**Kick-off: small robot puppy toy**

A consumer brand has asked us to develop and make a palm-sized robot puppy for children of 5 to 12, to sell at about 15 euros. Their buyers want a pet that answers a child and travels in a coat pocket. Plan for 200,000 a year. The ex-works cost aim is 3 euros, packed.

**What it must do**
- Take and hold poses, and travel along a table.
- Have eyes that light up.
- Answer stroking on the head, blowing and being rocked.
- Record a few words when the child presses it, and say them back in a funny voice.

**Limits**
- Standing, it fits a window carton that measures 95 mm long, 85 mm wide and 110 mm high inside.
- At most 100 g, ready to play.
- 4.5 V nominal, at most 0.25 W, from cells that any supermarket stocks. At least half an hour of play on a set.
- Indoor use, on tables and hard floors.

**Safety and abuse**
- ASTM F963: a pull of 67 N for ten seconds on anything that can be gripped, along and across it, and a twist of 0.45 N m.
- It survives a fall of 850 mm.
- EN 62115: no access to the cells without a tool, and polarity marked where they go in.

The brand's name is on the carton and ours is on the test report, so tell me early about anything that is marginal.

**Our means**

We have a toolroom, moulding halls, decorating and assembly lines. Regular suppliers cover die casting, pressed metal, wire goods, rubber, foam, textiles, plating, fasteners, circuit boards and print.

---

**What a child does to it**

The brief's loads are a child's hands. A 67 N pull sideways on a foot is the worst for a leg, and the same pull at the tip of an ear is the worst for the head. A toy of 80 g that falls 850 mm lands with 0.08 × 9.81 × 0.85 = 0.67 J. That calls for tough plastics: ABS for body and limbs, and polycarbonate for anything clear.

**Who moves the legs**

At 4.5 V, 0.25 W is 56 mA. Four eye lamps take 12 mA, the speaker's amplifier 19 and the logic 7, together 38 mA. A walking drive would have 18 mA left, and its motor, gears and driver would have to come out of 3 euros. So the child does the moving: the legs pivot by hand and hold by friction, and each paw has a free roller.

**Cells in the belly, electronics in the head**

Three AAA cells give 4.5 V but weigh about 34 g. Three LR44 weigh 3 × 1.95 = 5.9 g. With AAA the toy would come to about 108 g, over the limit, so I use LR44.

They lie in one stack along the belly, in a bay 12.1 mm wide and 19.5 long. Its rear end fits between the inner ends of the hip pins, which are 17 mm apart. There the cells sit low and behind the front rollers, against the overhang of the head.

The speaker, microphone, lamps, touch foil and nose contact all belong in the head. With the main board in the torso, at least seven leads would cross a turning neck. With the board in the head only two supply leads do, through a neck bored 6.8 mm. The neck stops after 30 degrees each way, so they hardly twist.

**Joints that hold a pose**

If two stretched legs carry the whole toy, each needs 0.39 N × 27 mm = 11 mN m. A plain pin tight in its bore could give that, but a few hundredths of moulding scatter would turn it from stiff to loose. Instead a 9.4 mm pin runs freely in a 9.6 mm bore, and a bought 8 × 1 rubber ring in its groove is squeezed from 1.0 to 0.8 mm. A radial scatter of 0.05 moves the squeeze only between 15 and 25 percent. I estimate 50 mN m, which is about 2 N at the paw.

Each pin is moulded on its leg and lies in half bores of two torso shells. A flange keeps it in, and flats on the torso's flank back up the thigh, so a sideways pull doesn't pry the seam open. At the ring's groove the pin is 8 mm over a 4.8 mm bore, with a section modulus of 44 mm³. The pull gives 67 × 27 / 44 = 41 MPa if the pin takes it all. ABS yields at 40 to 45, so nothing is left for the groove's corners, and the pin is too weak as drawn.

Neck and ears use the same idea with 15 percent squeeze, trapped at the seam of the head. Lugs in the rear shell stop them after 30 degrees each way.

**One leg for four corners**

The leg is alike fore and aft, so half a turn makes a left one a right one. One leg, one cover and one roller serve all four corners, which saves tools and suits the cost aim. The leg's mould needs slides behind the pin's flange. It must yield 800,000 a year, or 160 an hour over 5,000 hours; two cavities on a 30 s cycle give 240.

The roller is 13.6 mm across and stands 3.6 out of the sole. It turns on a hollow post, and the screw that closes the leg runs through that post, so there is no separate axle.

**A face that lights, listens and clicks**

Behind a blue clear visor sit two black masks, each with 16 open dots. One mask shape serves both eyes. An opaque frame guides the light of two lamps to each eye and also carries the main board and the microphone. The visor is polycarbonate because acrylic of the same 1.3 mm would be more likely to crack in the fall. Heat-staked tabs hold it without visible screws.

The record button is the nose, where a child will press anyway. It travels 0.8 mm. A carbon pill under a silicone dome meets its board after 0.45, which leaves 0.35 for scatter. I expect about 0.25 of scatter, so the margin is thin. The tolerances from nose to board have to be added up before release, and the travel lengthened if they exceed the 0.35.

A copper foil under the crown senses stroking, and a ball switch senses rocking. The microphone listens through a port under the chin. A 27 mm speaker faces 19 small holes in the back of the head.

**Shutting in the cells**

The door hooks in with a tongue at the rear and closes with one captive M2 screw. A thread formed in ABS would wear with each change of cells, so the screw runs into a steel nut trapped in the torso. The plus, minus and cell outlines are raised on the bay's roof.

**Processes**

At 200,000 a year the shells and limbs are injection moulded in self-coloured ABS, with walls mostly of 1.3 to 2 mm and draft. The dome behind the nose and the microphone's sleeve are moulded silicone. Cell contacts are stamped steel, nickel plated; the touch foil is blanked copper; the speaker's pad is die-cut foam.

Cells, switch, speaker, microphone, lamps, sockets, rings and screws are bought. Eighteen thread-forming screws, fourteen of 2 × 8 and four of 2 × 12, close legs, torso and head and fix muzzle, frame and speaker.

**Leads and assembly**

The leads to the main board end in three plugs of 2, 3 and 5 ways, so each grips only in its own socket. The other ends are soldered on the bench.

1. Build the legs, with roller, cover and ring.
2. Fit nut, contacts and switch board in the lower torso, then lay in legs and tail.
3. Feed the leads through upper torso and collar, and screw the torso shut from below.
4. Build the face from the front shell, and the speaker into the rear shell.
5. Lay ears and neck in the front shell, plug in, and screw on the rear shell.
6. Add cells and door, and test.

A parent only ever opens the door. A repairer can open legs, torso and head with a screwdriver, but the visor is staked for good.

**Check against the brief**

- Carton, 95 × 85 × 110 mm: met, at about 86 × 76 × 96 with the head straight.
- Mass, 100 g: met, at about 80 g with cells.
- 4.5 V and 0.25 W: met, with three LR44 cells of 1.5 V, a common type, and 38 mA × 4.5 V = 0.17 W at sound peaks.
- Half an hour of play: to be tested. Fresh cells and fuse have about 17 ohms, so peaks pull the supply down by 0.65 V. The eyes will dim as the cells age; if they fade out within the half hour, the lamps need a step-up driver on the main board.
- Poses, and travel on tables and hard floors: the layout provides both; the friction and the rolling are to be tested.
- Lights, stroking, blowing, rocking and recording: the hardware for each is there; the controller's software is a separate job, and the functions are to be tested with it.
- 67 N pull: missed as drawn, and the main risk. With an allowance for corners, I estimate about 50 MPa in the leg's waist, ankle and pin and 50 to 60 in the ear's peg; the tail's root sees about 46. These places may whiten. They should not break, since ABS breaks in bending at about 70, but that is too little in hand when a snapped limb can cut a child. Before release for toolmaking, legs, ears and tail must be strengthened until these places stay well below yield, at about 30 MPa, at some cost in slimness and weight. That takes a section modulus 1.7 times as large in the leg, up to twice as large in the ear's peg and 1.5 times in the tail. The neck must be strengthened too: a pull across the head at the ears' height gives 67 × 40 / 76 = 35 MPa at its root if it takes it all, before any allowance for the sharp corner there. Polycarbonate alone won't do, since it yields at about 60. The new outlines have to be worked out, and so has the room for thicker pins: with a 10 × 1 ring the leg's flange grows to 13.4 mm and would break through the torso's deck under the collar. The pull is then to be tested. The model doesn't have this strengthening yet.
- 0.45 N m twist: to be tested. The joints slip until they meet their stops.
- 850 mm fall: to be tested.
- Cells behind a tool: met as drawn, since the door needs a screwdriver; to be tested after the fall and the pull. Polarity marked: met.
- 200,000 a year: to be tested. The leg's mould, as busy as any, suffices if its 30 s cycle holds.
- 3 euros: not shown, since it isn't costed yet; parts, assembly and packing have to be priced before release. Hand-moved joints, the shared leg parts and the shared eye mask serve it.

design.py (build123d, millimetres) builds the pieces and their assembly, and ends with product, the parts list, where each made piece names the folder of its shop programs. Its other words: bodies: what moves as one, the first standing still; joins: how the copies of a body hold; joints: a tree, each at 0 in the pose drawn; holds_by: the pair that keeps a setting, or hand, or load; lifted: off the floor for this move; flexible: thin and springy; stops: copies that meet at the end of a range; rolls: how it runs on the floor; cables: drawn only; order: each copy with the way it comes from, and how far; show: about six seconds of the product at work; along: threaded on before the wire is fixed; bends: pressed aside as the other moves; yearly: how many are made in a year; spec: the ratings, loads, sizes and flows of such a product; turn: leaves its place by turning. Part 1 of 3:

FILE: design.py
"""Palm-sized robot puppy: posable legs on rollers, lit eyes, a nose button, and a voice chip in its head."""

import math
from functools import cache

from build123d import *


# The puppy looks along -y and its own left is +x.
DRAFT, RIB, LEAD_IN = 0.5, 1.1, 0.3
VOLTS = 4.5
BOARD, BOARD_HOLE_D, WIRE_D, WIRE_HOLE = 1.0, 2.2, 0.8, 0.8

# Thread-forming screws, in cored bosses
SCREW_D, SCREW_L, SCREW_HEAD_D, SCREW_HEAD_H = 2, 8, 3.8, 1.66
PILOT_D, CLEAR_D, BOSS_D, WELL_D, WELL_OUT, SEAT = 1.6, 2.3, 4.0, 4.3, 6.3, 1.0

# Friction pivots: a flanged pin between two half bores, which squeeze a rubber ring onto it; dry in the legs, greased in the head
RING_BORE, CORD, GROOVE_W, LEG_SQUEEZE, HEAD_SQUEEZE, PIN_PLAY, END_PLAY = 8, 1, 1.25, 0.2, 0.15, 0.2, 0.12
PIN_D, FLANGE_D, FLANGE_T, PIN_CORE, PIN_CORE_END, ROOT_R = RING_BORE + 2 * CORD * (1 - LEG_SQUEEZE) - PIN_PLAY, 11.4, 1.7, 4.8, 4.4, 0.4
KEEPER_T, STOP_T, STOP_GAP = 2.5, 3, 0.15

# Legs, from the pivot on the plane of their seam; outlines as (radius, height)
LEG, STRIDE, TRACK, SHOULDER_Y, HIP_Y = 27, 10, 31.6, 2, 35
SWING_IN, SWINGS_OUT = 31.5, (107, 102.5, 185.5, 185.5)
LEG_WALL, THIGH_FACE, SOLE_Z, SEAM_TOP, SEAM_SLOPE = 1.3, -1.5, -30.2, -13, 30
THIGH = [(0, 6.5), (2.8, 6), (5, 4.2), (6.4, 0.6), (6.8, -3.8), (6.3, -7.6), (5, -10.3)]
KNEE = [(0, -10.6), (3.2, -10.9), (4.7, -11.8), (5.8, -13.3), (6.3, -15.3), (6.1, -17.2), (5.6, -18.5)]
PAW = [KNEE[-1], (7.6, -20.7), (9.1, -23.8), (9.6, -27), (9.3, SOLE_Z)]
# The room in thigh and knee narrows at the waist, so that the wall is thickest there; a spine runs through it
LEG_ROOM = [(5.4, -3.3), (4.5, -7.4), (2.9, -9.8), (2.3, -11.8), (2.8, -13.8), (3.9, -15.8), (4, -17.4), (3.8, -19)]
SPINE_T, SPINE_END, PEG_Z, PEG_D, PEG_L, COVER_GAP = 1.8, -19.7, -16.4, 2, 2.6, 0.05
ROLLER_D, ROLLER_W, ROLLER_PLAY = 13.6, 11.6, 0.25
SCOOP_R, SCOOP_DEEP = 5, 0.7
AXLE_D, AXLE_JOINT, LEG_SCREW_X, LEG_SCREW_L, ROLLER_BORE = 4.2, -2.2, -7.5, 12, 4.8
PIVOT_Z = ROLLER_D / 2 + LEG * math.cos(math.radians(STRIDE))

# Torso, from the neck's axis at the height of the pivots
TORSO_WALL, TORSO_HALF, CHEST_Y, WAIST_Z, BACK_Z, BELLY_Z, CORNER = 1.8, 14.1, -7.5, 1, 9.5, -12.6, 11
RUMP_Y = 45
SEAM = [(0, 1.8), (3, 1.95), (6, 2.1), (9, 1.2), (12, 0)]
LIP_H, LIP_GAP, BEARING_X, RING_X, THRUST_W, THRUST_Z = 1.2, 0.1, 10.3, 11.7, 4.6, 6.2
PIN_END, THRUST_X = BEARING_X - END_PLAY - TRACK / 2, TRACK / 2 + THIGH_FACE - END_PLAY
DECK_Y, DECK_Z, DECK_SLOPE, DECK_T = -7.3, 4.6, 12.5, 1.5
FRONT_SCREWS, REAR_SCREWS, TORSO_JOINT_Z, TORSO_SEAT = [(-6.3, 8.3), (6.3, 8.3)], [(-4.3, 38.7), (4.3, 38.7)], -2.5, 1.8

# Collar, as rows of (height, half width, front, rear), with the neck
COLLAR_ROWS = [(3.5, 13.5, -7.5, 14.6), (7, 13.1, -7.3, 14.2), (9.2, 12.3, -6.9, 13.3), (10.4, 11.2, -6.4, 12.1), (11, 9.9, -5.9, 11)]
COLLAR_WALL, NECK_D, NECK_BORE, NECK_FLANGE_D, NECK_SWING = 2.6, 10, 6.8, 15, 30
LEAD_SLEEVE_Z, LEAD_SLEEVE_L = 9, 8

# Tail, from the rump, as rows of (y, z, slope, half height, half width)
TAIL_ROWS = [(-1, -0.2, 8, 3.2, 2.2), (1.7, 0.5, 27, 3.3, 2.2), (3.9, 2.3, 56, 3, 2.2), (5, 4.7, 80, 2.4, 2.1), (5.1, 6.8, 97, 1.8, 1.8), (4.8, 8.3, 108, 1.2, 1.2), (4.6, 9, 110, 0.5, 0.5)]
TAIL_ROOT_W, TAIL_ROOT_H, TAIL_ROOT_R, TAIL_ROOT_L, TAIL_FLANGE_W, TAIL_FLANGE_T = 4.2, 5.4, 1, 2.4, 6.8, 1.5

# Power switch: a knob on the lever of an SS12D00 slide switch
SLOT_L, SLOT_W, SLOT_R, SLOT_Y, SLOT_TOP, SWITCH_TRAVEL = 8, 3, 1.3, -3.85, -6.6, 2
KNOB_L, KNOB_W, KNOB_TIP, KNOB_SLOPE = 5, 2.6, -10.3, 40
SWITCH_Y, SWITCH_L, SWITCH_W, SWITCH_H, SWITCH_PITCH = -2.7, 8.6, 3.7, 3.6, 2.5
LEVER_W, LEVER_L, KNOB_TOP, KNOB_FOOT, KNOB_PLAY, KNOB_GRIP = 1.5, 3, -2.9, -6.7, 0.1, 0.06
SWITCH_BOARD_Z, SWITCH_BOARD_PLAY, SWITCH_PEG_X, SWITCH_PEG_D, SWITCH_HOLE_D = 1, 0.15, 6.1, 1.6, 1.8
SWITCH_BOARD = [(4.8, -4.9), (8, -2.9), (8, 4.6)]
SWITCH_PADS = {"cell plus": (-4.5, 2.7), "head plus": (-1.5, 2.7), "head minus": (1.5, 2.7), "cell minus": (4.5, 2.7)}

# Cell bay for three LR44 cells of IEC 60086
CELL_D, CELL_H, CELLS, CELL_Z = 11.6, 5.4, 3, -5.1
BAY_Y, BAY_W, BAY_TOP, BAY_WALL, DOOR_Z, DOOR_LAP, DOOR_GAP = 12.8, 12.1, 1, 1.2, -9.7, 1.3, 0.12
TONGUE_W, TONGUE_L, TONGUE_T = 7.5, 1.3, 1.2
MARK_W, MARK_LINE, MARK_H, MARK_PITCH = 3, 0.7, 0.2, 3.4
TONGUE_Z = DOOR_Z - TONGUE_T

# The door's captive screw passes a boss on the door and runs into an ISO 4032 M2 nut that lies inside the torso, on a floor; the screw leaves it after 1.9, and its washer meets the boss after 2.55
DOOR_LOBE_D, DOOR_SCREW_L, DOOR_THREAD_L, DOOR_SHANK_D, WASHER_D, WASHER_T = 6.4, 10, 2.6, 1.5, 4, 0.4
DOOR_BOSS_D, DOOR_BOSS_H, DOOR_BOSS_END = 6, 1.5, BAY_Y - 1.1
NUT_AF, NUT_H, NUT_Z, NUT_FLOOR, NUT_PLAY = 4, 1.6, -2.6, 2.5, 0.15

# Cell contact, flat on its back with its lower edge at x = 0; its edges run in grooves in the bay's sides
CONTACT_T, CONTACT_W, CONTACT_L, CONTACT_Z, CONTACT_R, CONTACT_SLOT = 0.3, 13.4, 10, -9, 0.7, 0.6
PIP_D, PIP_H, PIP_X = 1.8, 0.5, CELL_Z - CONTACT_Z
TAG_W, TAG_L, TAG_HOLE_D, TAG_FOLD = 3, 4.2, 1.5, 50
TAG_BEND = BAY_TOP + BAY_WALL - CONTACT_Z - 0.5
TAG_END = TAG_BEND + math.radians(TAG_FOLD) * (CONTACT_R + CONTACT_T / 2) + TAG_L
TAG_HOLE_X = TAG_END - TAG_W / 2

# Cell spring, within the 3.8 flat of an LR44's minus face: 2 N on cells 5.4 high, 1 N on cells of 5.0
SPRING_D, SPRING_WIRE, SPRING_COILS, SPRING_FREE, SPRING_FITTED = 3.6, 0.3, 2.5, 4.5, 2.2
BAY_L = 2 * CONTACT_T + PIP_H + CELLS * CELL_H + SPRING_FITTED
DOOR_SCREW_Y, DOOR_HINGE_Y = BAY_Y - 3.7, BAY_Y + BAY_L + DOOR_LAP
CONTACT_YS = [BAY_Y + CONTACT_SLOT / 2, BAY_Y + BAY_L - CONTACT_SLOT / 2]

# Head, from its axis at its widest
HEAD_RISE, HEAD_TURN = 32.5, -7
HEAD_WALL, SKULL_R, CROWN, JOWL, JOWL_FULL = 2, 26.5, 30, 21.5, 2.7
HEAD_LIP, NECK_SEAT_Z, HEAD_JOINT_Y, HEAD_PILOT = 1.5, -18.9, -4, 10.8
NECK_FLANGE_Z = HEAD_RISE + NECK_SEAT_Z + END_PLAY
HEAD_SCREWS = [(-8.5, 20.3), (8.5, 20.3), (-13, -13.3), (13, -13.3)]

# Visor and eyes
RECESS, VISOR_PROUD, VISOR_GAP, VISOR_FOCUS = 0.8, 0.5, 0.1, Vector(0, 12, 4)
VISOR_EDGE = [(0, 11.2), (3, 11.4), (6, 12.4), (10, 14.1), (14.3, 15), (17.8, 14.2), (20.6, 11.7), (22.5, 7.6), (23.3, 2.7), (22.9, -1.4), (21.3, -4.5), (18.7, -6.1), (15.3, -6.4), (9, -5.5), (0, -5)]
SLOTS, BRIDGE_SLOT_W = [(10.6, 1.7, -22.1), (4.2, 2.7, -23.6)], 6.1  # top edge, height, and the flat behind it
TAB_W, TAB_T, STAKE_LAP, STAKE_H = 5.9, 1.3, 0.6, 0.7
LUG_X, LUG_Z, LUG_W, LUG_H, LUG_END = 21.55, 6.3, 1.1, 2.2, -9.8
EYE_D, EYE_Z, EYE_ANGLE = 17.4, 4.9, 37
EYE_SEAT, MASK_T, MASK_FLAT, SCAR_FLARE = 39.5, 1.15, 0.5, 45
DOT_D, DOT_PITCH, DOT_ROW, DIMPLE, EYE_CURVE = 1.7, 2.45, 2.25, 0.25, (25.6, 31)
DOT_ROWS = ("oooo", "o..oo", ".....o", ".....o", "o..oo", "oooo")  # from the bridge outward; o is open and lit

# Muzzle and nose
MUZZLE_WALL, MUZZLE_BASE, MUZZLE_TIP, MUZZLE_HALF = 1.5, -15.5, -31.5, 16.6
MUZZLE_CHIN, MUZZLE_TOP, MUZZLE_WIDEST, MUZZLE_PEAK = -20.1, 1.7, -11.3, -7.5
MOUTH, MOUTH_W, MOUTH_DEEP, MOUTH_FLARE = [(0, -15.4), (2.6, -16.1), (6, -17.1), (9.5, -16.6), (12.6, -14.8), (14.4, -12.4), (14.9, -10.8)], 0.7, 0.35, 60
CHIN_PORT_W, CHIN_PORT_Y = 3, -21.5
NOSE_HALF, NOSE_TOP, NOSE_BOTTOM, NOSE_WIDEST, NOSE_BASE, NOSE_TIP = 6, -2.1, -10.3, -5.4, -30.4, -33.4
NOSE_Z, NOSE_WALL, NOSE_PLAY, NOSE_TRAVEL, PLUNGER_D, PLUNGER_PLAY = -6, 1.2, 0.2, 0.8, 2.4, 0.1
NOSE_FLANGE_Y, NOSE_FLANGE_T, NOSE_FLANGE = -27.5, 1, 0.8
NOSE_BOARD_Y, NOSE_SCREWS, NOSE_PADS = -19.8, [(-9.3, -7.5), (9.3, -7.5)], [(-1.8, -0.1), (1.8, -0.1)]
NOSE_PEGS, NOSE_PEG_D = [(-5.7, -7.5), (5.7, -7.5)], 1.3
CUSHION_D, CUSHION_BASE, CUSHION_H, DOME_D, KEY_D, WEB = 9, 0.8, 3.8, 5.6, 3.8, 0.5
PILL_D, PILL_T, PILL_GAP, PRELOAD, VENT_AT = 3, 0.5, 0.6, 0.15, (0, -2.35)

# Ears, from the flat on the skull: x down the flap, z out along the peg; rows as (x, front, rear, underside, top, widest line)
EAR_Z, EAR_SINK, EAR_POSE = 18.4, 0.6, {"left": -10, "right": 0}
EAR_SWING, EAR_SEAT, EAR_PEG_D, EAR_FLANGE_D, EAR_HUB_D = 30, 2.2, RING_BORE, 11.8, 12
EAR_CORE, EAR_CORE_TOP, EAR_CORE_SLOPE = 4.8, 4.8, 22
EAR_ROWS = [(-6, -1, 1, -0.2, 1, 0.4), (-5.6, -3, 3, -1.1, 2, 0.4), (-4.5, -4.9, 4.9, -1.8, 3.5, 0.5), (-2.7, -6.3, 6.3, -2, 5.4, 0.9),
            (0.1, -7.1, 7.1, -1.5, 7.4, 2), (3.1, -8.6, 7.6, 0.9, 8.5, 3.6), (6.4, -10.6, 8.4, 2.3, 8.8, 4.4), (10.2, -12.8, 9.3, 2.2, 8.5, 4.3),
            (14, -14.7, 9.9, 1.6, 7.8, 3.9), (17.9, -15.7, 10.1, 0.9, 6.9, 3.3), (20.8, -15.3, 9.6, 0.4, 6.1, 2.9), (23.1, -13.6, 8.3, 0.3, 5.2, 2.5),
            (24.8, -10.8, 6.1, 0.7, 4.3, 2.3), (25.7, -7.2, 3.1, 1.4, 3.4, 2.3), (26, -4.2, 0.4, 1.8, 2.7, 2.2)]
EAR_HOLLOW = [(2.6, -4, 3, 3.6), (3.6, -5.8, 4.6, 5.5), (6.4, -7.9, 5.7, 6.5), (10.2, -10.1, 6.6, 6.3), (14, -12, 7.2, 5.6), (17.9, -12.9, 7.3, 4.7), (20.7, -12, 6.5, 3.8), (22.7, -8.4, 4, 2.5)]

# Inside the head
FRAME_Y, FRAME_T, MAIN_BOARD_Y = -9.2, 1.2, -6.5
FRAME_SCREWS, FRAME_RESTS = [(-15.8, -6.6), (15.8, -6.6)], [(-3, 10.4), (3, 10.4), (0, -5)]
CUP_X, CUP_W, CUP_H, CUP_L, CUP_WALL, SPILL_X, SPILL_Y = 14, 11.6, 15, 16, 1.2, 9.8, -13
LEDS, LED_PITCH = [(x, EYE_Z + z) for x in (-CUP_X, CUP_X) for z in (-3.6, 3.6)], 2.54
MAIN_BOARD_W, MAIN_BOARD_LOW, MAIN_BOARD_TOP, MAIN_TAB_W, MAIN_TAB_TOP = 37.4, -9.6, 12, 23, 16.8
FRAME_PEGS, FRAME_PEG_D = [(side * MAIN_BOARD_W / 2, EYE_Z) for side in (1, -1)], 2
# JST SH sockets (BM0nB-SRSS-TB) and plugs (SHR-0nV-S), as (x, ways); no two have the same width
SOCKETS, SOCKET_Z = {"Face": (-7, 5), "Supply": (0.7, 2), "Speaker": (7.4, 3)}, -7
SOCKET_PITCH, SOCKET_W, SOCKET_H, SOCKET_FLOOR, PLUG_W, PLUG_H, PLUG_GRIP = 1, 2.9, 4.25, 1.3, 1.9, 5, 0.04
BALL_SWITCH_AT, BALL_SWITCH_D, BALL_SWITCH_L, BALL_SWITCH_PITCH = (0, 14.4), 3.4, 9.6, 12
MIC_Z, MIC_D, MIC_H, MIC_FLOOR_Y, SLEEVE_D, SLEEVE_LIP = -12.2, 6, 2.2, -13.8, 7.6, 0.7
MIC_PORT_D, WINDOW_LOW, WINDOW_TOP = 4.8, -18.2, -11.2
SPEAKER_Z, SPEAKER_Y, SPEAKER_D, SPEAKER_H, SPEAKER_RIM, MAGNET_D, SPEAKER_OHMS = 2, 18.8, 27, 5, 2.2, 13, 32
SPEAKER_SCREWS, MOUNT_Y, MOUNT_T, MOUNT_SOCKET = [(-18.1, SPEAKER_Z), (18.1, SPEAKER_Z)], 10.4, 2, 0.8
PAD_D, PAD_T, PAD_FITTED = 12, 3, 2
PAD_Y = SPEAKER_Y - SPEAKER_H - PAD_FITTED
SOUND_HOLE_D, SOUND_RINGS = 1.6, [(0, 1), (3.8, 6), (7.4, 12)]
FOIL_T, FOIL_W, FOIL_R, FOIL_ARC, FOIL_Z, FOIL_GLUE = 0.1, 6, 21.5, 44, 27.5, 0.22

X, Y, Z = Vector(1, 0, 0), Vector(0, 1, 0), Vector(0, 0, 1)
LOW = (Align.CENTER, Align.CENTER, Align.MIN)
HIGH = (Align.CENTER, Align.CENTER, Align.MAX)


# ---------------------------------------------------------------- moulded features

def sin(angle):
    return math.sin(math.radians(angle))


def cos(angle):
    return math.cos(math.radians(angle))


def across(y):
    """The plane square to the spine at y, with x to the left and its second axis up; it faces forward."""
    return Plane.XZ.offset(-y)


def post(at, way, d, length, draft=DRAFT):
    """A round boss or core pin, d across at its free end, that thickens along way."""
    return Solid.make_cone(d / 2, d / 2 + length * math.tan(math.radians(draft)), length, Plane(at, z_dir=way))


def rod(at, way, d, length):
    return Solid.make_cylinder(d / 2, length, Plane(at, z_dir=way))


def spigot(at, way, d, length, lead=LEAD_IN):
    """A post whose free end is chamfered."""
    return Solid.make_cone(d / 2 - lead, d / 2, lead, Plane(at, z_dir=way)) + post(Vector(at) + way * lead, way, d, length - lead)


def mouth(at, way, d, lead=LEAD_IN):
    """The lead-in of a hole of d that runs along way."""
    return Solid.make_cone(d / 2 + lead + 0.1, d / 2 - 0.1, lead + 0.2, Plane(Vector(at) - way * 0.1, z_dir=way))


def seam_lead(at, way, along, d, length):
    """Eases both edges of a half bore at the seam, which lies along way and along, so that they don't pinch a ring."""
    plane = Plane(at, x_dir=along, z_dir=way)
    half = [(d / 2 - 0.5, -1.4), (d / 2 + LEAD_IN, 0), (d / 2 - 0.5, 1.4)]
    return Solid.extrude(Face(Wire.make_polygon([plane.from_local_coords((side * u, side * v)) for side in (1, -1) for u, v in half])), way * length)


def pilot(at, way, depth):
    """The cored hole in which a screw forms its thread."""
    return post(at, way, PILOT_D + 0.05, depth, -DRAFT)


def rib(at, way, along, length, depth, t=RIB, draft=DRAFT):
    """A rib or pad, length by t at its free face, that thickens along way."""
    more = depth * math.tan(math.radians(draft))
    plane = Plane(at, x_dir=along, z_dir=Vector(along).cross(Vector(way)))
    return Solid.make_wedge(length, depth, t, -more, -more, length + more, t + more, Plane(plane.from_local_coords((-length / 2, 0, -t / 2)), x_dir=plane.x_dir, z_dir=plane.z_dir))


def groove_d(pin_d, squeeze):
    return pin_d + 2 * CORD * (1 - squeeze)


def lofted(faces, ruled=False):
    return Solid.make_loft([face.outer_wire() for face in faces], ruled)


def keeper(pin_d, flange_d, half_angle, root=0.0):
    """A pivot's flange, standing on the face with which it bears: chamfered for the ring, and cut away toward +y so far that a stop ends its swing."""
    apex = -STOP_T / 2 / sin(half_angle)
    with BuildPart() as flange:
        Cylinder(flange_d / 2, KEEPER_T, align=LOW)
        chamfer(flange.edges().sort_by(Axis.Z)[-1], 2 * LEAD_IN)
        if root:
            Cylinder(pin_d / 2, 2 * root, align=HIGH)
            fillet(flange.edges().filter_by(GeomType.CIRCLE).filter_by_position(Axis.Z, 0, 0).sort_by(SortBy.RADIUS)[0], root)
        with BuildSketch():
            Polygon((0, apex), *[(flange_d * sin(half_angle * k), apex + flange_d * cos(half_angle * k)) for k in (1, 0.5, 0, -0.5, -1)], align=None)
            Circle(pin_d / 2, mode=Mode.SUBTRACT)
        extrude(amount=KEEPER_T, both=True, mode=Mode.SUBTRACT)
    return flange.part


# ---------------------------------------------------------------- sculpted bodies

def full(s, n):
    """The superellipse of exponent n: 2 is round, more is fuller."""
    return (1 - abs(s) ** n) ** (1 / n)


def on_unit(angle, n):
    size = (abs(cos(angle)) ** n + abs(sin(angle)) ** n) ** (1 / n)
    return cos(angle) / size, sin(angle) / size


def oval(plane, x0, x1, y0, y1, widest, above=2.0, below=2.0):
    """A smooth closed section whose upper and lower halves differ in height and fullness."""
    units = [on_unit(a, above if 0 < a < 180 else below) for a in range(-90, 270, 18)]
    points = [((x0 + x1) / 2 + (x1 - x0) / 2 * c, widest + (y1 - widest if s > 0 else widest - y0) * s) for c, s in units]
    return Face(Wire([Edge.make_spline([plane.from_local_coords(p) for p in points], periodic=True, parameters=list(range(len(points) + 1)))]))


def skull_r(z, grow=0.0):
    return (SKULL_R + grow) * (full(z / (CROWN + grow), 2) if z > 0 else full(z / (JOWL + grow), JOWL_FULL))


def skull_profile(grow):
    """Half of the head's outline, from the neck to the crown."""
    units = [on_unit(a, 2 if a > 0 else JOWL_FULL) for a in range(-90, 91, 15)]
    line = Edge.make_spline([Vector((SKULL_R + grow) * c, 0, ((CROWN if s > 0 else JOWL) + grow) * s) for c, s in units], [X, -X], scale=False)
    return Face(Wire([line, Edge.make_line(line @ 1, line @ 0)]))


@cache
def skull(grow=0.0, side=-1):
    """The front (-1) or rear (1) half of the head, grown by so much."""
    return Solid.revolve(skull_profile(grow), 180, Axis((0, 0, 0), Z * side))


def on_skull(z, turn, grow=0.0):
    """A place on the upper skull, with z outward and x downhill."""
    r = skull_r(z, grow)
    normal = Vector(r / (SKULL_R + grow) ** 2, 0, z / (CROWN + grow) ** 2).normalized()
    return Rot(0, 0, turn) * Plane((r, 0, z), x_dir=(normal.Z, 0, -normal.X), z_dir=normal).location


EAR_PLACES = {side: on_skull(EAR_Z, turn) * Pos(0, 0, -EAR_SINK) for side, turn in (("left", 0), ("right", 180))}
HEAD_PIVOTS = [(Plane((0, 0, END_PLAY - JOWL), z_dir=-Z), NECK_D, JOWL + NECK_SEAT_Z), *[(Plane(place), EAR_PEG_D, EAR_SEAT) for place in EAR_PLACES.values()]]
EYE_PLACES = [on_skull(EYE_Z, -90 + side * EYE_ANGLE, -RECESS) * Rot(0, 0, 90 - 90 * side) for side in (1, -1)]


@cache
def snout(grow=0.0):
    """The muzzle's bulge; a smaller one runs out behind it as its room."""
    faces = []
    for s in (sin(a) for a in range(0, 85, 12)):
        half, chin, top = ((reach + grow - 0.5 * s) * full(s, n) for reach, n in ((MUZZLE_HALF, 2.5), (MUZZLE_PEAK - MUZZLE_CHIN, 3.1), (MUZZLE_TOP - MUZZLE_PEAK, 2.9)))
        widest = MUZZLE_PEAK - chin + (chin + top) * (MUZZLE_WIDEST - MUZZLE_CHIN) / (MUZZLE_TOP - MUZZLE_CHIN)
        base = MUZZLE_BASE + abs(grow) / 3
        faces.append(oval(across(base + (MUZZLE_TIP - grow - base) * s), -half, half, MUZZLE_PEAK - chin, MUZZLE_PEAK + top, widest, 1.9, 2.25))
    return lofted(faces)


@cache
def visor_cone(grow=0.0):
    """The visor's outline, flaring forward so that its edge stands nearly square to the skull."""
    rays = [Vector(x, -math.sqrt(skull_r(z) ** 2 - x * x), z) - VISOR_FOCUS for x, z in VISOR_EDGE]
    faces = []
    for y in (-3, -33):
        half = [VISOR_FOCUS + ray * ((y - VISOR_FOCUS.Y) / ray.Y) + Vector(ray.X, 0, ray.Z).normalized() * grow for ray in rays]
        faces.append(Face(Wire([Edge.make_spline(half[::-1] + [Vector(-p.X, p.Y, p.Z) for p in half[1:-1]], periodic=True)])))
    return lofted(faces, ruled=True)


def eye_seat(grow=0.0):
    """The cone in which an eye mask sits, about the eye's own axis; a flat on its outer side takes the gate and clocks the mask"""
    rim = -(EYE_D / 2) ** 2 / (2 * SKULL_R)
    cone = post((0, 0, rim - 3), Z, EYE_D + 2 * grow - 6 * math.tan(math.radians(EYE_SEAT)), 5.5, EYE_SEAT)
    return cone.split(across(EYE_D / 2 - MASK_FLAT + grow))


def nose_outline(y, grow=0.0, share=1.0, drop=0.0):
    half, low, high = NOSE_HALF + grow, NOSE_WIDEST - NOSE_BOTTOM + grow, NOSE_TOP - NOSE_WIDEST + grow
    return oval(across(y), -half * share, half * share, NOSE_WIDEST - drop - low * share, NOSE_WIDEST - drop + high * share, NOSE_WIDEST - drop, 2.1, 1.8)


def nose_cap(grow, back):
    """The nose's dome on a drafted skirt that ends at back."""
    dome = lofted([nose_outline(NOSE_BASE + (NOSE_TIP - grow - NOSE_BASE) * sin(a), grow, cos(a)) for a in range(0, 85, 14)])
    return dome + lofted([nose_outline(NOSE_BASE, grow), nose_outline(back, grow + (back - NOSE_BASE) * sin(1))], ruled=True)


def plan(z, half, y0, y1, front, rear, steps=8):
    """A level section of the torso: straight flanks between two full ends."""
    units, flank = [on_unit(a, 2.5) for a in range(0, 91, 18)], y1 - rear - y0 - front
    side = [(half * c, y0 + front * (1 - s)) for c, s in units[::-1]] + [(half, y0 + front + flank * k / steps) for k in range(1, steps)] + [(half * c, y1 - rear * (1 - s)) for c, s in units]
    points = [Vector(x, y, z) for x, y in side[::-1] + [(-x, y) for x, y in side[1:-1]]]
    return Face(Wire([Edge.make_spline(points[::-1], periodic=True, parameters=list(range(len(points) + 1)))]))


def waist(z, grow):
    return plan(z, TORSO_HALF + grow, CHEST_Y - grow, RUMP_Y + grow, CORNER + grow, CORNER + grow)


@cache
def trunk(grow=0.0):
    """The whole torso, from belly to back."""
    faces = []
    for a in (*range(-77, 0, 7), *range(0, 41, 10), *range(47, 76, 7)):
        high, n, chest, rump = (BACK_Z - WAIST_Z, 3.3, (7, 3.3), (11, 2.8)) if a > 0 else (WAIST_Z - BELLY_Z, 2.7, (12.5, 2.3), (7.5, 2.7))
        c, s = on_unit(a, n)
        front, rear = ((length + grow) * (1 - full(s, m)) for length, m in (chest, rump))
        faces.append(plan(WAIST_Z + (high + grow) * s, (TORSO_HALF + grow) * c, CHEST_Y - grow + front, RUMP_Y + grow - rear, (CORNER + grow) * c, (CORNER + grow) * c))
    return lofted(faces)


@cache
def under_seam(rise=0.0):
    """All that lies below the torso's wavy seam."""
    wave = [Vector(x, -40, z + rise) for x, z in [(-x, z) for x, z in SEAM[:0:-1]] + SEAM]
    corners = [wave[-1], Vector(40, -40, rise), Vector(40, -40, -40), Vector(-40, -40, -40), Vector(-40, -40, rise), wave[0]]
    edges = [Edge.make_spline(wave, [X, X], scale=False), *(Edge.make_line(a, b) for a, b in zip(corners, corners[1:]))]
    return Solid.extrude(Face(Wire(edges)), Y * 120)


def over_deck(drop=0.0):
    """All that lies above the sloping deck on which the collar sits."""
    deck = Plane((0, DECK_Y, DECK_Z - drop), x_dir=X, z_dir=(0, -sin(DECK_SLOPE), cos(DECK_SLOPE)))
    return Solid.make_box(80, 100, 40, Plane(deck.from_local_coords((-40, -30, 0)), x_dir=X, z_dir=deck.z_dir))


@cache
def collar_body(grow=0.0):
    low, top = COLLAR_ROWS[0][0], COLLAR_ROWS[-1][0]
    return lofted([plan(z + grow * (z - low) / (top - low), half + grow, y0 - grow, y1 + grow, CORNER - 0.6 - 0.1 * (z - low) + grow, 7.5 - 0.4 * (z - low) + grow, 1) for z, half, y0, y1 in COLLAR_ROWS])


def inset(points, wall):
    """An outline of (radius, height), running downward, moved inward by wall."""
    moved = []
    for k, (r, z) in enumerate(points):
        (r0, z0), (r1, z1) = points[max(k - 1, 0)], points[min(k + 1, len(points) - 1)]
        run = math.hypot(r1 - r0, z1 - z0)
        moved.append((r + wall * (z1 - z0) / run, z - wall * (r1 - r0) / run) if r else (0, z - wall))
    return moved


@cache
def limb(wall=0.0, thigh=True):
    """The outer half of a leg with its thigh, or the inner half from the knee down; with wall, the room in it."""
    upper, knee, paw = inset(THIGH, wall), inset(KNEE, wall), inset(PAW, wall)
    knee[-1] = paw[0] = (KNEE[-1][0] - wall * 1.1, KNEE[-1][1] - wall * 0.3)
    paw[-1] = (paw[-1][0], SOLE_Z)
    with BuildPart() as part:
        with BuildSketch(Plane.XZ.rotated((0, 0, 90))):
            with BuildLine():
                if thigh:
                    Spline(upper, tangents=((1, 0), Vector(upper[-1]) - Vector(upper[-2])))
                    Line(upper[-1], knee[2])
                Spline(knee[2:] if thigh else knee)
                Spline(paw)
                Polyline(paw[-1], (0, SOLE_Z), upper[0] if thigh else knee[0])
            make_face()
        revolve(axis=Axis((0, 0, 0), -Z if thigh else Z), revolution_arc=180)
        lean = DRAFT * (1 if thigh else -1) * 2
        split(bisect_by=Plane((0, 0, SOLE_Z + 0.02 + wall), z_dir=(-sin(lean), 0, cos(lean))))
    return part.part


# ---------------------------------------------------------------- legs

def leg_room():
    """The hollow of the outer half, open toward the flank and the cover."""
    paw = inset(PAW, LEG_WALL)
    with BuildPart() as room:
        with BuildSketch(Plane.YZ):
            with BuildLine():
                Spline(LEG_ROOM)
                Spline(LEG_ROOM[-1], *paw[1:-1], (paw[-1][0], SOLE_Z))
                Polyline((paw[-1][0], SOLE_Z), (0, SOLE_Z), (0, LEG_ROOM[0][1]), LEG_ROOM[0])
            make_face()
        revolve(axis=Axis((0, 0, 0), -Z), revolution_arc=180)
        split(bisect_by=Plane((0, 0, SOLE_Z + 0.02 + LEG_WALL), z_dir=(-sin(2 * DRAFT), 0, cos(2 * DRAFT))))
    return room.part


def seam_step(grow=0.0):
    """Where the seam starts, at the top of the knee."""
    return Plane((0, 0, SEAM_TOP - grow), z_dir=(sin(SEAM_SLOPE), 0, cos(SEAM_SLOPE)))


def over_knee(grow=0.0):
    """The leg's share of what lies inward of its seam: the whole thigh, down to the step."""
    return Solid.make_box(3, 20, 30, Plane((THIGH_FACE - grow, -10, -20))).split(seam_step(grow))


def pivot_pin():
    """A leg's pin with its filleted root, the groove that locates its ring, and a flange that is chamfered for the ring."""
    r, ring, end = PIN_D / 2, RING_X - TRACK / 2, PIN_END - FLANGE_T
    with BuildPart() as pin:
        with BuildSketch() as profile:
            Polygon((0, 0), (0, r + 1), (THIGH_FACE, r + 1), (THIGH_FACE, r), (PIN_END, r), (PIN_END, FLANGE_D / 2),
                    (end + 2 * LEAD_IN, FLANGE_D / 2), (end, FLANGE_D / 2 - 2 * LEAD_IN), (end, 0), align=None)
            fillet(profile.vertices().filter_by_position(Axis.Y, r - 0.01, r + 0.01), ROOT_R)
            with Locations((ring, RING_BORE / 2)):
                RectangleRounded(GROOVE_W, 3, ROOT_R, align=(Align.CENTER, Align.MIN), mode=Mode.SUBTRACT)
        revolve(axis=Axis.X)
    return pin.part


def make_leg():
    with BuildPart() as room:
        # the hollow leaves a hub, the spine with the socket for the cover's peg, and the roller's thrust ribs
        add(leg_room())
        extrude(room.faces().filter_by(Plane.YZ)[0], -THIGH_FACE, dir=-X)
        add(post((THIGH_FACE, 0, 0), X, FLANGE_D + 0.3, 9), mode=Mode.SUBTRACT)
        add([rib((ROLLER_W / 2 + ROLLER_PLAY, 0, -LEG), X, along, WELL_OUT, 4, 0.9) for along in (Y, Z)], mode=Mode.SUBTRACT)
    with BuildPart() as leg:
        # the outer half, and the thigh on to its flat inner face, which lies against the flank
        add(limb())
        add(Solid.extrude(limb().faces().filter_by(Plane.YZ)[0], X * THIGH_FACE) & over_knee())
        add(room.part, mode=Mode.SUBTRACT)
        spine = rib((THIGH_FACE, 0, (SPINE_END - PIN_D / 2) / 2), X, Z, -SPINE_END - PIN_D / 2, 9, SPINE_T) + post((THIGH_FACE, 0, PEG_Z), X, PEG_D + 2.2, 8)
        add(spine & (limb(LEG_WALL / 2) + Solid.make_box(3, 6, 17, Plane((-2.5, -3, SPINE_END - 0.5)))))
        add(pivot_pin())
        add(spigot((PIN_CORE_END, 0, 0), -X, PIN_CORE - 0.1, 13, 0.8), mode=Mode.SUBTRACT)
        # the roller's opening and the longer part of its axle
        with Locations((0, 0, -LEG)):
            add(roller_room(), mode=Mode.SUBTRACT)
        add(spigot((AXLE_JOINT, 0, -LEG), X, AXLE_D, PAW[3][0] - LEG_WALL / 2 - AXLE_JOINT))
        add(pilot((AXLE_JOINT, 0, -LEG), X, PAW[3][0] - LEG_WALL - AXLE_JOINT), mode=Mode.SUBTRACT)
        add(post((THIGH_FACE, 0, PEG_Z), X, PEG_D + 0.2, 6, -DRAFT), mode=Mode.SUBTRACT)
    return leg.part


def roller_room():
    """The opening in the sole, about the roller's centre."""
    return rod((0, 0, SOLE_Z + LEG - 1), Z, ROLLER_D + 0.2, LEG_WALL + 1.4) & Solid.make_box(ROLLER_W + 2 * ROLLER_PLAY, 20, 20, Plane((-ROLLER_W / 2 - ROLLER_PLAY, -10, -10)))


def make_leg_cover():
    with BuildPart() as cover:
        add(post((-ROLLER_W / 2 - ROLLER_PLAY, 0, -LEG), -X, WELL_OUT, 4))
        add(post((THIGH_FACE - COVER_GAP, 0, PEG_Z), -X, PEG_D + 0.8, 8))
        add(limb(LEG_WALL / 2, False), mode=Mode.INTERSECT)
        add(limb(0, False) - limb(LEG_WALL, False) - over_knee(COVER_GAP))
        add(spigot((THIGH_FACE + PEG_L, 0, PEG_Z), -X, PEG_D - 0.04, PEG_L + COVER_GAP))
        with Locations((0, 0, -LEG)):
            add(roller_room(), mode=Mode.SUBTRACT)
            # the rest of the axle, through which the screw passes
            add(post((AXLE_JOINT, 0, 0), -X, AXLE_D, AXLE_JOINT - LEG_SCREW_X))
            add([post((LEG_SCREW_X, 0, 0), X, CLEAR_D - 0.1, AXLE_JOINT - LEG_SCREW_X), post((LEG_SCREW_X, 0, 0), -X, WELL_D - 0.2, 3)], mode=Mode.SUBTRACT)
    return cover.part


def make_roller():
    half = ROLLER_W / 2
    bore_end = ROLLER_BORE / 2 + half * sin(1)
    side = math.sqrt((ROLLER_D / 2) ** 2 - half ** 2)
    with BuildPart() as roller:
        with BuildSketch():
            with BuildLine():
                ThreePointArc((-half, side), (0, ROLLER_D / 2), (half, side))
                Polyline((half, side), (half, bore_end), (0, ROLLER_BORE / 2), (-half, bore_end), (-half, side))
            make_face()
        revolve(axis=Axis.X)
        # a scoop in one end takes the gate, whose scar then touches neither paw nor floor
        with Locations((half - SCOOP_DEEP + SCOOP_R, 0, 0)):
            Cylinder(SCOOP_R, ROLLER_D / 2, align=LOW, mode=Mode.SUBTRACT)
    return roller.part


# ---------------------------------------------------------------- torso

PIVOTS = [(side, y, out) for y, out in ((SHOULDER_Y, -1), (HIP_Y, 1)) for side in (1, -1)]
TAIL_Z = SEAM[0][1]


def torso_lip(gap):
    """The lip on the lower shell, or with a gap its rebate in the upper one."""
    with BuildPart() as lip:
        with BuildSketch(Plane.XY.offset(-0.6)):
            add(waist(0, -TORSO_WALL / 2 - 0.05 + gap))
            add(waist(0, -TORSO_WALL - 0.08 - 5 * gap), mode=Mode.SUBTRACT)
            with Locations(*[(side * TORSO_HALF, y) for side, y, _ in PIVOTS], (0, RUMP_Y)):
                Rectangle(12.4 - 6 * gap, FLANGE_D + 3.2 - 6 * gap, mode=Mode.SUBTRACT)
        extrude(amount=5)
        add(under_seam(LIP_H + 1.5 * gap), mode=Mode.INTERSECT)
        add(under_seam(-0.3), mode=Mode.SUBTRACT)
        if not gap:
            chamfer([edge for edge in lip.edges() if edge.length > 2 and all(inner.distance_to(edge @ 0.5) > 0.1 for inner in (under_seam(LIP_H / 2), trunk(-TORSO_WALL * 0.75)))], LEAD_IN)
    return lip.part


def seam_pads(way):
    """Thrust pads for the leg flanges and the tail's flange, from beyond the seam into one shell."""
    pads = [rib((side * (BEARING_X + 1.7), y, -way * 3), Z * way, Y, FLANGE_D + 2.2, 14, 3.95) for side, y, _ in PIVOTS]
    return pads + [rib((0, RUMP_Y - TAIL_ROOT_L + 1.15, TAIL_Z - way * 3), Z * way, X, TAIL_FLANGE_W, 14, 2)]


def flank_pads(way):
    """Flats over or under each pivot, behind the thigh: with the flange they take a sideways load, which then doesn't pry the seam open."""
    return [rib((side * (THRUST_X - 0.95), y, way * THRUST_Z), -Z * way, Y, THRUST_W, THRUST_Z - 1, 1.8) for side, y, _ in PIVOTS]


def flange_rooms(way):
    """Room for the leg flanges in the upper (1) or lower (-1) shell."""
    rooms = []
    for side, y, out in PIVOTS:
        with BuildPart() as room:
            with BuildSketch(Plane((side * BEARING_X, y, 0), x_dir=Y, z_dir=-X * side - Z * way * sin(DRAFT))):
                Circle(FLANGE_D / 2 + 0.25)
                if way > 0 > out:
                    with Locations((-1.3, -side * FLANGE_D / 2)):
                        Rectangle(4.6, 4)
            extrude(amount=FLANGE_T + 0.3)
        rooms.append(room.part)
    return rooms


def tail_root(y, z, grow=0.0):
    with BuildSketch(across(y)) as root:
        with Locations((0, z)):
            RectangleRounded(TAIL_ROOT_W + 2 * grow, TAIL_ROOT_H + 2 * grow, TAIL_ROOT_R + grow)
    return root.sketch.face()


def seam_openings():
    """Plain bores for the legs, eased at both ends and along the seam, and the tail's socket."""
    d, bores = PIN_D + PIN_PLAY, []
    for side, y, _ in PIVOTS:
        at, out = Vector(side * BEARING_X, y, 0), X * side
        bores.append(rod(at - out * 0.5, out, d, 6) + mouth(at, out, d, 0.2) + mouth(at + out * (THRUST_X - BEARING_X), -out, d, 0.2) + seam_lead(at - out * 0.5, out, Y, d, 6))
    return bores + [Solid.extrude(tail_root(RUMP_Y - 3.5, TAIL_Z, 0.1), Y * 5)]


def door_outline(grow=0.0):
    with BuildSketch() as outline:
        with Locations((0, BAY_Y + BAY_L / 2)):
            RectangleRounded(BAY_W + 2 * (DOOR_LAP + grow), BAY_L + 2 * (DOOR_LAP + grow), 1.5 + grow)
        with Locations((0, DOOR_SCREW_Y + 2)):
            SlotCenterToCenter(4, DOOR_LOBE_D + 2 * grow, rotation=90)
    return outline.sketch


def door_boss(d, end):
    """The outline of the boss that carries the door's screw, or of its recess: round in front, and flat toward the bay."""
    with BuildSketch() as outline:
        with Locations((0, DOOR_SCREW_Y)):
            Circle(d / 2)
            Rectangle(d, d, align=(Align.CENTER, Align.MIN))
        split(bisect_by=across(end))
    return outline.sketch


def bay(grow=0.0):
    """The room for the cells, open downward."""
    with BuildPart() as room:
        add(rib((0, BAY_Y + BAY_L / 2, BAY_TOP + grow), -Z, Y, BAY_L + 2 * grow, BAY_TOP + grow - DOOR_Z + (0 if grow else 0.5), BAY_W + 2 * grow))
        fillet(room.edges().filter_by(Axis.Y).group_by(Axis.Z)[-1], 1.8 + grow)
    return room.part


def contact_ways():
    """At each end of the bay, grooves for the contact's edges and a slot for its tag."""
    ways = []
    for y in CONTACT_YS:
        ways.append(rib((0, y, BAY_TOP), -Z, X, CONTACT_W + 0.15, BAY_TOP - DOOR_Z + 0.5, CONTACT_SLOT))
        ways.append(rib((0, y, BAY_TOP + BAY_WALL + 0.1), -Z, X, TAG_W + 0.2, BAY_WALL + 0.2, CONTACT_SLOT, 0))
    return ways


def polarity_marks():
    """Plus, three cells and minus, raised on the bay's roof, as EN 62115 asks."""
    with BuildPart() as marks:
        with BuildSketch(Plane((0, BAY_Y + BAY_L / 2, BAY_TOP))):
            with Locations((0, -2.1 * MARK_PITCH), (0, 2 * MARK_PITCH)):
                Rectangle(MARK_W, MARK_LINE)
            with Locations((0, -2.1 * MARK_PITCH)):
                Rectangle(MARK_LINE, MARK_W)
            with GridLocations(0, MARK_PITCH, 1, CELLS):
                Rectangle(2 * MARK_W, 2 * MARK_LINE)
                Rectangle(1.3 * MARK_W, 2 * MARK_LINE, align=(Align.CENTER, Align.MIN))
        extrude(amount=-MARK_H)
    return marks.part


def nut_pocket():
    """A hexagon of the nut's own size, with a lead-in, open into the torso."""
    with BuildPart() as pocket:
        for z, grow in ((NUT_Z, 0), (NUT_Z + NUT_H - LEAD_IN, 0.015), (NUT_Z + NUT_H + 0.1, LEAD_IN)):
            with BuildSketch(Plane((0, DOOR_SCREW_Y, z))):
                RegularPolygon(NUT_AF / 2 + grow, 6, major_radius=False)
        loft(ruled=True)
    return pocket.part


def tongue_slot():
    """The way for the door's tongue: under the bay's rear wall, then over the belly, where it is open upward."""
    corner = Vector(-TONGUE_W / 2 - 0.2, BAY_Y + BAY_L - 0.2, TONGUE_Z - 0.05)
    return [Solid.make_box(TONGUE_W + 0.4, DOOR_LAP + 0.3, TONGUE_T + 0.5, Plane(corner)), Solid.make_box(TONGUE_W + 0.4, TONGUE_L + 0.6, 3, Plane(corner + Y * (DOOR_LAP + 0.25)))]


def switch_slot(grow=0.0):
    with BuildPart() as slot:
        with BuildSketch(Plane.XY.offset(BELLY_Z)):
            with Locations((0, SLOT_Y)):
                RectangleRounded(SLOT_L + 2 * grow, SLOT_W + 2 * grow, SLOT_R)
        extrude(amount=-BELLY_Z, taper=-0.6)
    return slot.part


def slot_brow():
    """Blunts the edge where the switch's slot runs out of the chest."""
    with BuildPart() as brow:
        with BuildSketch(across(SLOT_Y)):
            with Locations((0, SLOT_TOP)):
                RectangleRounded(SLOT_L, 6, SLOT_R, align=(Align.CENTER, Align.MAX))
        extrude(amount=4)
    return brow.part

def make_lower_torso():
    with BuildPart() as shell:
        # wells and pads, the switch board's posts and wall, and a ledge under the knob
        for x, y in FRONT_SCREWS + REAR_SCREWS:
            add(post((x, y, TORSO_JOINT_Z), -Z, WELL_OUT, 12))
        for x, y in REAR_SCREWS:
            add(rib((x, y + 5, TORSO_JOINT_Z), -Z, Y, 5, 12, 3))
        for x, y in FRONT_SCREWS:
            add(rib((x * 0.85, y + 3.2, TORSO_JOINT_Z), -Z, Y, 2, 12, 3))
            add(rib((x + math.copysign(4.3, x), y - 0.9, TORSO_JOINT_Z), -Z, X, 4, 12, 1.8))
        add([pad & under_seam() for pad in seam_pads(-1)])
        for side in (1, -1):
            add(post((side * SWITCH_PEG_X, 0, SWITCH_BOARD_Z), -Z, 2.8, 12))
            add(spigot((side * SWITCH_PEG_X, 0, SWITCH_BOARD_Z + BOARD - 0.1), -Z, SWITCH_PEG_D, BOARD))
        add(rib((0, 0, SWITCH_BOARD_Z), -Z, X, 2 * SWITCH_PEG_X, 13))
        add(rib((0, SWITCH_Y / 2, KNOB_FOOT - 2 * KNOB_PLAY), -Z, Y, -SWITCH_Y, 5, 1.3))
        # cell bay on its plinth, thicker round the contacts' grooves, and the boss for the door's nut
        add(bay(BAY_WALL))
        add([rib((0, y, BAY_TOP + BAY_WALL), -Z, X, CONTACT_W + 2.2, BAY_TOP + BAY_WALL - DOOR_Z, 2 * BAY_WALL + CONTACT_SLOT) for y in CONTACT_YS])
        extrude(Plane.XY.offset(DOOR_Z + BAY_WALL) * door_outline(BAY_WALL - 0.1), -5)
        extrude(Plane.XY.offset(DOOR_Z + BAY_WALL) * door_boss(DOOR_LOBE_D + 2 * (BAY_WALL - 0.1), BAY_Y), DOOR_BOSS_H, taper=1)
        add([rib((0, DOOR_SCREW_Y - 0.3, TORSO_JOINT_Z), -Z, Y, 6.6, 9, 9), rib((0, DOOR_SCREW_Y, NUT_Z + NUT_H), -Z, Y, NUT_AF + 2 * RIB, NUT_H, 6.8)])
        add(trunk(-TORSO_WALL / 2), mode=Mode.INTERSECT)
        add((trunk() - trunk(-TORSO_WALL)) & under_seam())
        add([torso_lip(0), *flank_pads(-1)])
        add(flange_rooms(-1), mode=Mode.SUBTRACT)
        add(seam_openings(), mode=Mode.SUBTRACT)
        add([switch_slot(), slot_brow()], mode=Mode.SUBTRACT)
        # the door's recess, the bay and its slots
        extrude(Plane.XY.offset(DOOR_Z) * door_outline(DOOR_GAP), -4, taper=-0.7, mode=Mode.SUBTRACT)
        extrude(Plane.XY.offset(DOOR_Z) * door_boss(DOOR_LOBE_D + 2 * DOOR_GAP, DOOR_BOSS_END + DOOR_GAP), DOOR_BOSS_H, taper=0.7, mode=Mode.SUBTRACT)
        add([bay(), *tongue_slot()], mode=Mode.SUBTRACT)
        add(contact_ways(), mode=Mode.SUBTRACT)
        add(polarity_marks())
        # the nut's pocket, its floor, and under that the room in which the door's screw and washer float
        under_floor = (0, DOOR_SCREW_Y, NUT_Z - NUT_FLOOR)
        add([nut_pocket(), rod(under_floor, Z, CLEAR_D, NUT_FLOOR), mouth(under_floor, Z, CLEAR_D), post(under_floor, -Z, WASHER_D + 0.3, 4)], mode=Mode.SUBTRACT)
        for x, y in FRONT_SCREWS + REAR_SCREWS:
            add([rod((x, y, TORSO_JOINT_Z), -Z, CLEAR_D, TORSO_SEAT), post((x, y, TORSO_JOINT_Z - TORSO_SEAT), -Z, WELL_D, 12)], mode=Mode.SUBTRACT)
    return shell.part


def make_upper_torso():
    with BuildPart() as shell:
        # bosses, pads, the tube that keeps the door's nut down, and the posts and rib that hold the switch board down
        add([post((x, y, TORSO_JOINT_Z), Z, BOSS_D, 13) for x, y in REAR_SCREWS])
        add(rib((0, REAR_SCREWS[0][1], SEAM[2][1]), Z, X, 2 * REAR_SCREWS[1][0], 8))
        over_nut = Vector(0, DOOR_SCREW_Y, NUT_Z + NUT_H + NUT_PLAY)
        add(post(over_nut, Z, NUT_AF + 0.4, 12) - post(over_nut, Z, CLEAR_D + 0.1, 7.4, -DRAFT))
        add([pad - under_seam() for pad in seam_pads(1)])
        over_board = SWITCH_BOARD_Z + BOARD + SWITCH_BOARD_PLAY
        add([post((side * SWITCH_PEG_X, 0, over_board), Z, 2.6, 6) for side in (1, -1)])
        add(rib((0, SWITCH_BOARD[0][1] + RIB / 2, over_board), Z, X, SWITCH_L - 1, 4))
        add(trunk(-TORSO_WALL / 2) - over_deck(DECK_T / 2), mode=Mode.INTERSECT)
        add(trunk() - over_deck() - under_seam() - (trunk(-TORSO_WALL) - over_deck(DECK_T)))
        add([pad - over_deck() for pad in flank_pads(1)])
        add([torso_lip(LIP_GAP), *flange_rooms(1)], mode=Mode.SUBTRACT)
        add(seam_openings(), mode=Mode.SUBTRACT)
        # holes for the leads and the collar's bosses, and the screws' pilots
        add(rod((0, 0.6, 2.5), Z, NECK_BORE + 1, 7), mode=Mode.SUBTRACT)
        add([rod((x, y, 4), Z, BOSS_D + 0.35, 6) for x, y in FRONT_SCREWS], mode=Mode.SUBTRACT)
        add([pilot((x, y, TORSO_JOINT_Z), Z, 10) for x, y in REAR_SCREWS], mode=Mode.SUBTRACT)
    return shell.part


def make_collar():
    top = COLLAR_ROWS[-1][0]
    with BuildPart() as collar:
        add(collar_body() & over_deck())
        add(collar_body(-COLLAR_WALL), mode=Mode.SUBTRACT)
        # the neck with its flange, and two bosses that reach down through the deck
        add(rod((0, 0, top), Z, NECK_D, NECK_FLANGE_Z - top))
        with Locations((0, 0, NECK_FLANGE_Z)):
            add(keeper(NECK_D, NECK_FLANGE_D, NECK_SWING))
        add(post((0, 0, NECK_FLANGE_Z + KEEPER_T), -Z, NECK_BORE, 9), mode=Mode.SUBTRACT)
        for x, y in FRONT_SCREWS:
            add(spigot((x, y, TORSO_JOINT_Z), Z, BOSS_D, top - 1 - TORSO_JOINT_Z))
            add(pilot((x, y, TORSO_JOINT_Z), Z, top - 2.2 - TORSO_JOINT_Z), mode=Mode.SUBTRACT)
    return collar.part


def make_tail():
    with BuildPart() as tail:
        sections = [(Plane((0, y, z), x_dir=X, z_dir=(0, -cos(a), -sin(a))), high, wide) for y, z, a, high, wide in TAIL_ROWS]
        loft([oval(plane, -wide, wide, -high, high, 0) for plane, high, wide in sections])
        split(bisect_by=across(0.1), keep=Keep.BOTTOM)
        extrude(tail_root(0.1, 0), TAIL_ROOT_L + 0.1, dir=-Y)
        with BuildSketch(across(0.05 - TAIL_ROOT_L)):
            RectangleRounded(TAIL_FLANGE_W, TAIL_ROOT_H, 2.2 * TAIL_ROOT_R)
        extrude(amount=TAIL_FLANGE_T)
    return tail.part


def make_switch_knob():
    with BuildPart() as knob:
        with BuildSketch(Plane.XY.offset(KNOB_TOP)):
            with Locations((0, SLOT_Y)):
                RectangleRounded(KNOB_L, KNOB_W, 1)
        extrude(amount=-9, taper=0.6)
        split(bisect_by=Plane((0, SLOT_Y, KNOB_TIP), z_dir=(0, sin(KNOB_SLOPE), cos(KNOB_SLOPE))))
        fillet(knob.faces().sort_by(Axis.Z)[0].edges(), 0.5)
        # the socket that is pressed onto the switch's lever; a ledge under its foot keeps it there
        add(rib((0, SWITCH_Y, KNOB_FOOT), Z, X, LEVER_W + 1.9, KNOB_TOP - KNOB_FOOT, LEVER_W + 1.9))
        with Locations((0, SWITCH_Y, SWITCH_BOARD_Z - SWITCH_H - LEVER_L - KNOB_PLAY)):
            Box(LEVER_W - KNOB_GRIP, LEVER_W - KNOB_GRIP, LEVER_L, align=LOW, mode=Mode.SUBTRACT)
        add(rib((0, SWITCH_Y, KNOB_TOP - LEAD_IN), Z, X, LEVER_W - KNOB_GRIP, LEAD_IN, LEVER_W - KNOB_GRIP, 40), mode=Mode.SUBTRACT)
    return knob.part


def make_cell_door():
    with BuildPart() as door:
        extrude(Plane.XY.offset(DOOR_Z) * door_outline(), -4)
        add(trunk(), mode=Mode.INTERSECT)
        extrude(Plane.XY.offset(DOOR_Z) * door_boss(DOOR_BOSS_D, DOOR_BOSS_END), DOOR_BOSS_H, taper=DRAFT)
        with Locations((0, DOOR_HINGE_Y + TONGUE_L, TONGUE_Z)):
            Box(TONGUE_W, TONGUE_L + DOOR_LAP - 0.2, TONGUE_T, align=(Align.CENTER, Align.MAX, Align.MIN))
        add(rod((0, BAY_Y, CELL_Z), Y, CELL_D + 0.04, BAY_L), mode=Mode.SUBTRACT)
        add([rod((0, DOOR_SCREW_Y, DOOR_Z - SEAT), Z, CLEAR_D, SEAT + DOOR_BOSS_H), rod((0, DOOR_SCREW_Y, DOOR_Z - SEAT), -Z, WELL_D + 0.1, 3)], mode=Mode.SUBTRACT)
    return door.part


TAG_HOLE = Pos(TAG_BEND, 0, CONTACT_T + CONTACT_R) * Rot(0, -TAG_FOLD, 0) * Pos(TAG_L - TAG_W / 2, 0, -CONTACT_R)


def contact_outline():
    half = [(0, CONTACT_W / 2), (CONTACT_L, CONTACT_W / 2), (CONTACT_L, TAG_W / 2), (TAG_END, TAG_W / 2)]
    return [(x, -y) for x, y in half] + half[::-1]


def make_cell_contact(folded=True):
    """A plate with a pip, which meets the plus face or centres the spring, and a solder tag that is bent over the slot's edge and stands clear of the bay's roof."""
    with BuildPart() as contact:
        with BuildSketch():
            Polygon(*contact_outline(), align=None)
            with Locations((TAG_HOLE_X, 0)):
                Circle(TAG_HOLE_D / 2, mode=Mode.SUBTRACT)
        extrude(amount=CONTACT_T)
        for z, mode in ((CONTACT_T, Mode.ADD), (0, Mode.SUBTRACT)):
            with Locations((PIP_X, 0, z)):
                Cone(PIP_D / 2 + PIP_H, PIP_D / 2, PIP_H, align=LOW, mode=mode)
        if folded:
            split(bisect_by=Plane.YZ.offset(TAG_BEND), keep=Keep.BOTTOM)
            revolve(contact.faces().sort_by(Axis.X)[-1], Axis((TAG_BEND, 0, CONTACT_T + CONTACT_R), -Y), TAG_FOLD)
            with Locations(TAG_HOLE):
                with Locations((TAG_W / 2, 0, 0)):
                    Box(TAG_L, TAG_W, CONTACT_T, align=(Align.MAX, Align.CENTER, Align.MAX))
                Cylinder(TAG_HOLE_D / 2, 1, mode=Mode.SUBTRACT)
    return contact.part


def make_cell_spring():
    with BuildPart() as spring:
        Cylinder(SPRING_D / 2, SPRING_FITTED, align=LOW)
        Hole(SPRING_D / 2 - SPRING_WIRE)
    return spring.part


def make_switch_board():
    with BuildPart() as board:
        with BuildSketch() as outline:
            Polygon(*SWITCH_BOARD, *[(-x, y) for x, y in SWITCH_BOARD[::-1]], align=None)
            with Locations((SWITCH_PEG_X, 0), (-SWITCH_PEG_X, 0)):
                Circle(SWITCH_HOLE_D / 2, mode=Mode.SUBTRACT)
            with Locations(*SWITCH_PADS.values(), *[(k * SWITCH_PITCH, SWITCH_Y) for k in (-1, 0, 1)]):
                Circle(WIRE_HOLE / 2, mode=Mode.SUBTRACT)
        extrude(amount=BOARD)
    return board.part


# ---------------------------------------------------------------- head

def head_lip(gap):
    """The lip on the front shell, or with a gap its rebate in the rear one."""
    with BuildPart() as lip:
        with BuildSketch(across(-0.3)):
            for grow, mode in ((-HEAD_WALL / 2 - 0.05 + gap, Mode.ADD), (-HEAD_WALL + 0.05 - 6 * gap, Mode.SUBTRACT)):
                half = Plane.XZ.to_local_coords(skull_profile(grow))
                add(half + half.mirror(Plane.YZ), mode=mode)
            with Locations(*[(place.position.X, place.position.Z) for place in EAR_PLACES.values()]):
                Circle(EAR_FLANGE_D / 2 + 0.7 - 3 * gap, mode=Mode.SUBTRACT)
            with Locations((0, -JOWL)):
                Rectangle(NECK_FLANGE_D + 3 - 6 * gap, 10, mode=Mode.SUBTRACT)
        extrude(amount=-0.3 - HEAD_LIP - 1.5 * gap)
        if not gap:
            chamfer([edge for edge in lip.edges().group_by(Axis.Y)[-1] if skull(-HEAD_WALL * 0.75, 1).distance_to(edge @ 0.5) > 0.2], LEAD_IN)
    return lip.part


def pivot_pads(side):
    """Flat seats for the flanges of neck and ears, from the seam into one shell."""
    pads = [rib((0, 0, NECK_SEAT_Z - 1), Y * side, X, NECK_FLANGE_D + 0.8, 14, 2)]
    for place in map(Plane, EAR_PLACES.values()):
        pads.append(rib(place.origin - place.z_dir * (EAR_SEAT - 1), Y * side, place.x_dir, EAR_FLANGE_D + 0.8, 9, 2))
    return pads


def pivot_bores():
    """For the neck and the ear pegs, each with a counterbore, eased along the seam, for the ring that lies against its pin's shoulder."""
    bores = []
    for face, d, seat in HEAD_PIVOTS:
        at, inward, ring_d, ring_deep = face.origin + face.z_dir, -face.z_dir, groove_d(d, HEAD_SQUEEZE), 1 + GROOVE_W - END_PLAY
        bore = rod(at, inward, d + PIN_PLAY, seat + 1.5) + mouth(at + inward * (1 + seat), -inward, d + PIN_PLAY, 0.2)
        bores.append(bore + rod(at, inward, ring_d, ring_deep) + seam_lead(at, inward, inward.cross(Y), ring_d, ring_deep))
    return bores


def ear_flats(side):
    return [rod(place.origin, place.z_dir + Y * side * sin(1), 16, 2) for place in map(Plane, EAR_PLACES.values())]


def wall_ribs(y, side):
    """Ribs that tie the four screw bosses to the wall."""
    ways = [Vector(x, 0, z).normalized() for x, z in HEAD_SCREWS]
    return [rib(Vector(x, y, z) + way * 5.5, Y * side, way, 8, 20) for (x, z), way in zip(HEAD_SCREWS, ways)]


def bridge_slots():
    return [Solid.make_box(BRIDGE_SLOT_W, 6, high, Plane((-BRIDGE_SLOT_W / 2, -27.5, top - high))) for top, high, _ in SLOTS]


def visor_notches():
    """For the lugs at the visor's ends; each is open toward its eye."""
    return [rib((side * (LUG_X - 0.2), LUG_END + 2, LUG_Z), -Y, Z, LUG_H + 2 * VISOR_GAP, 8, LUG_W + 2 * VISOR_GAP + 0.4) for side in (1, -1)]


def sound_window():
    """The way from the port under the chin to the microphone."""
    return rib((0, -SKULL_R, (WINDOW_LOW + WINDOW_TOP) / 2), Y, Z, WINDOW_TOP - WINDOW_LOW, 18, CHIN_PORT_W + 1, 1)
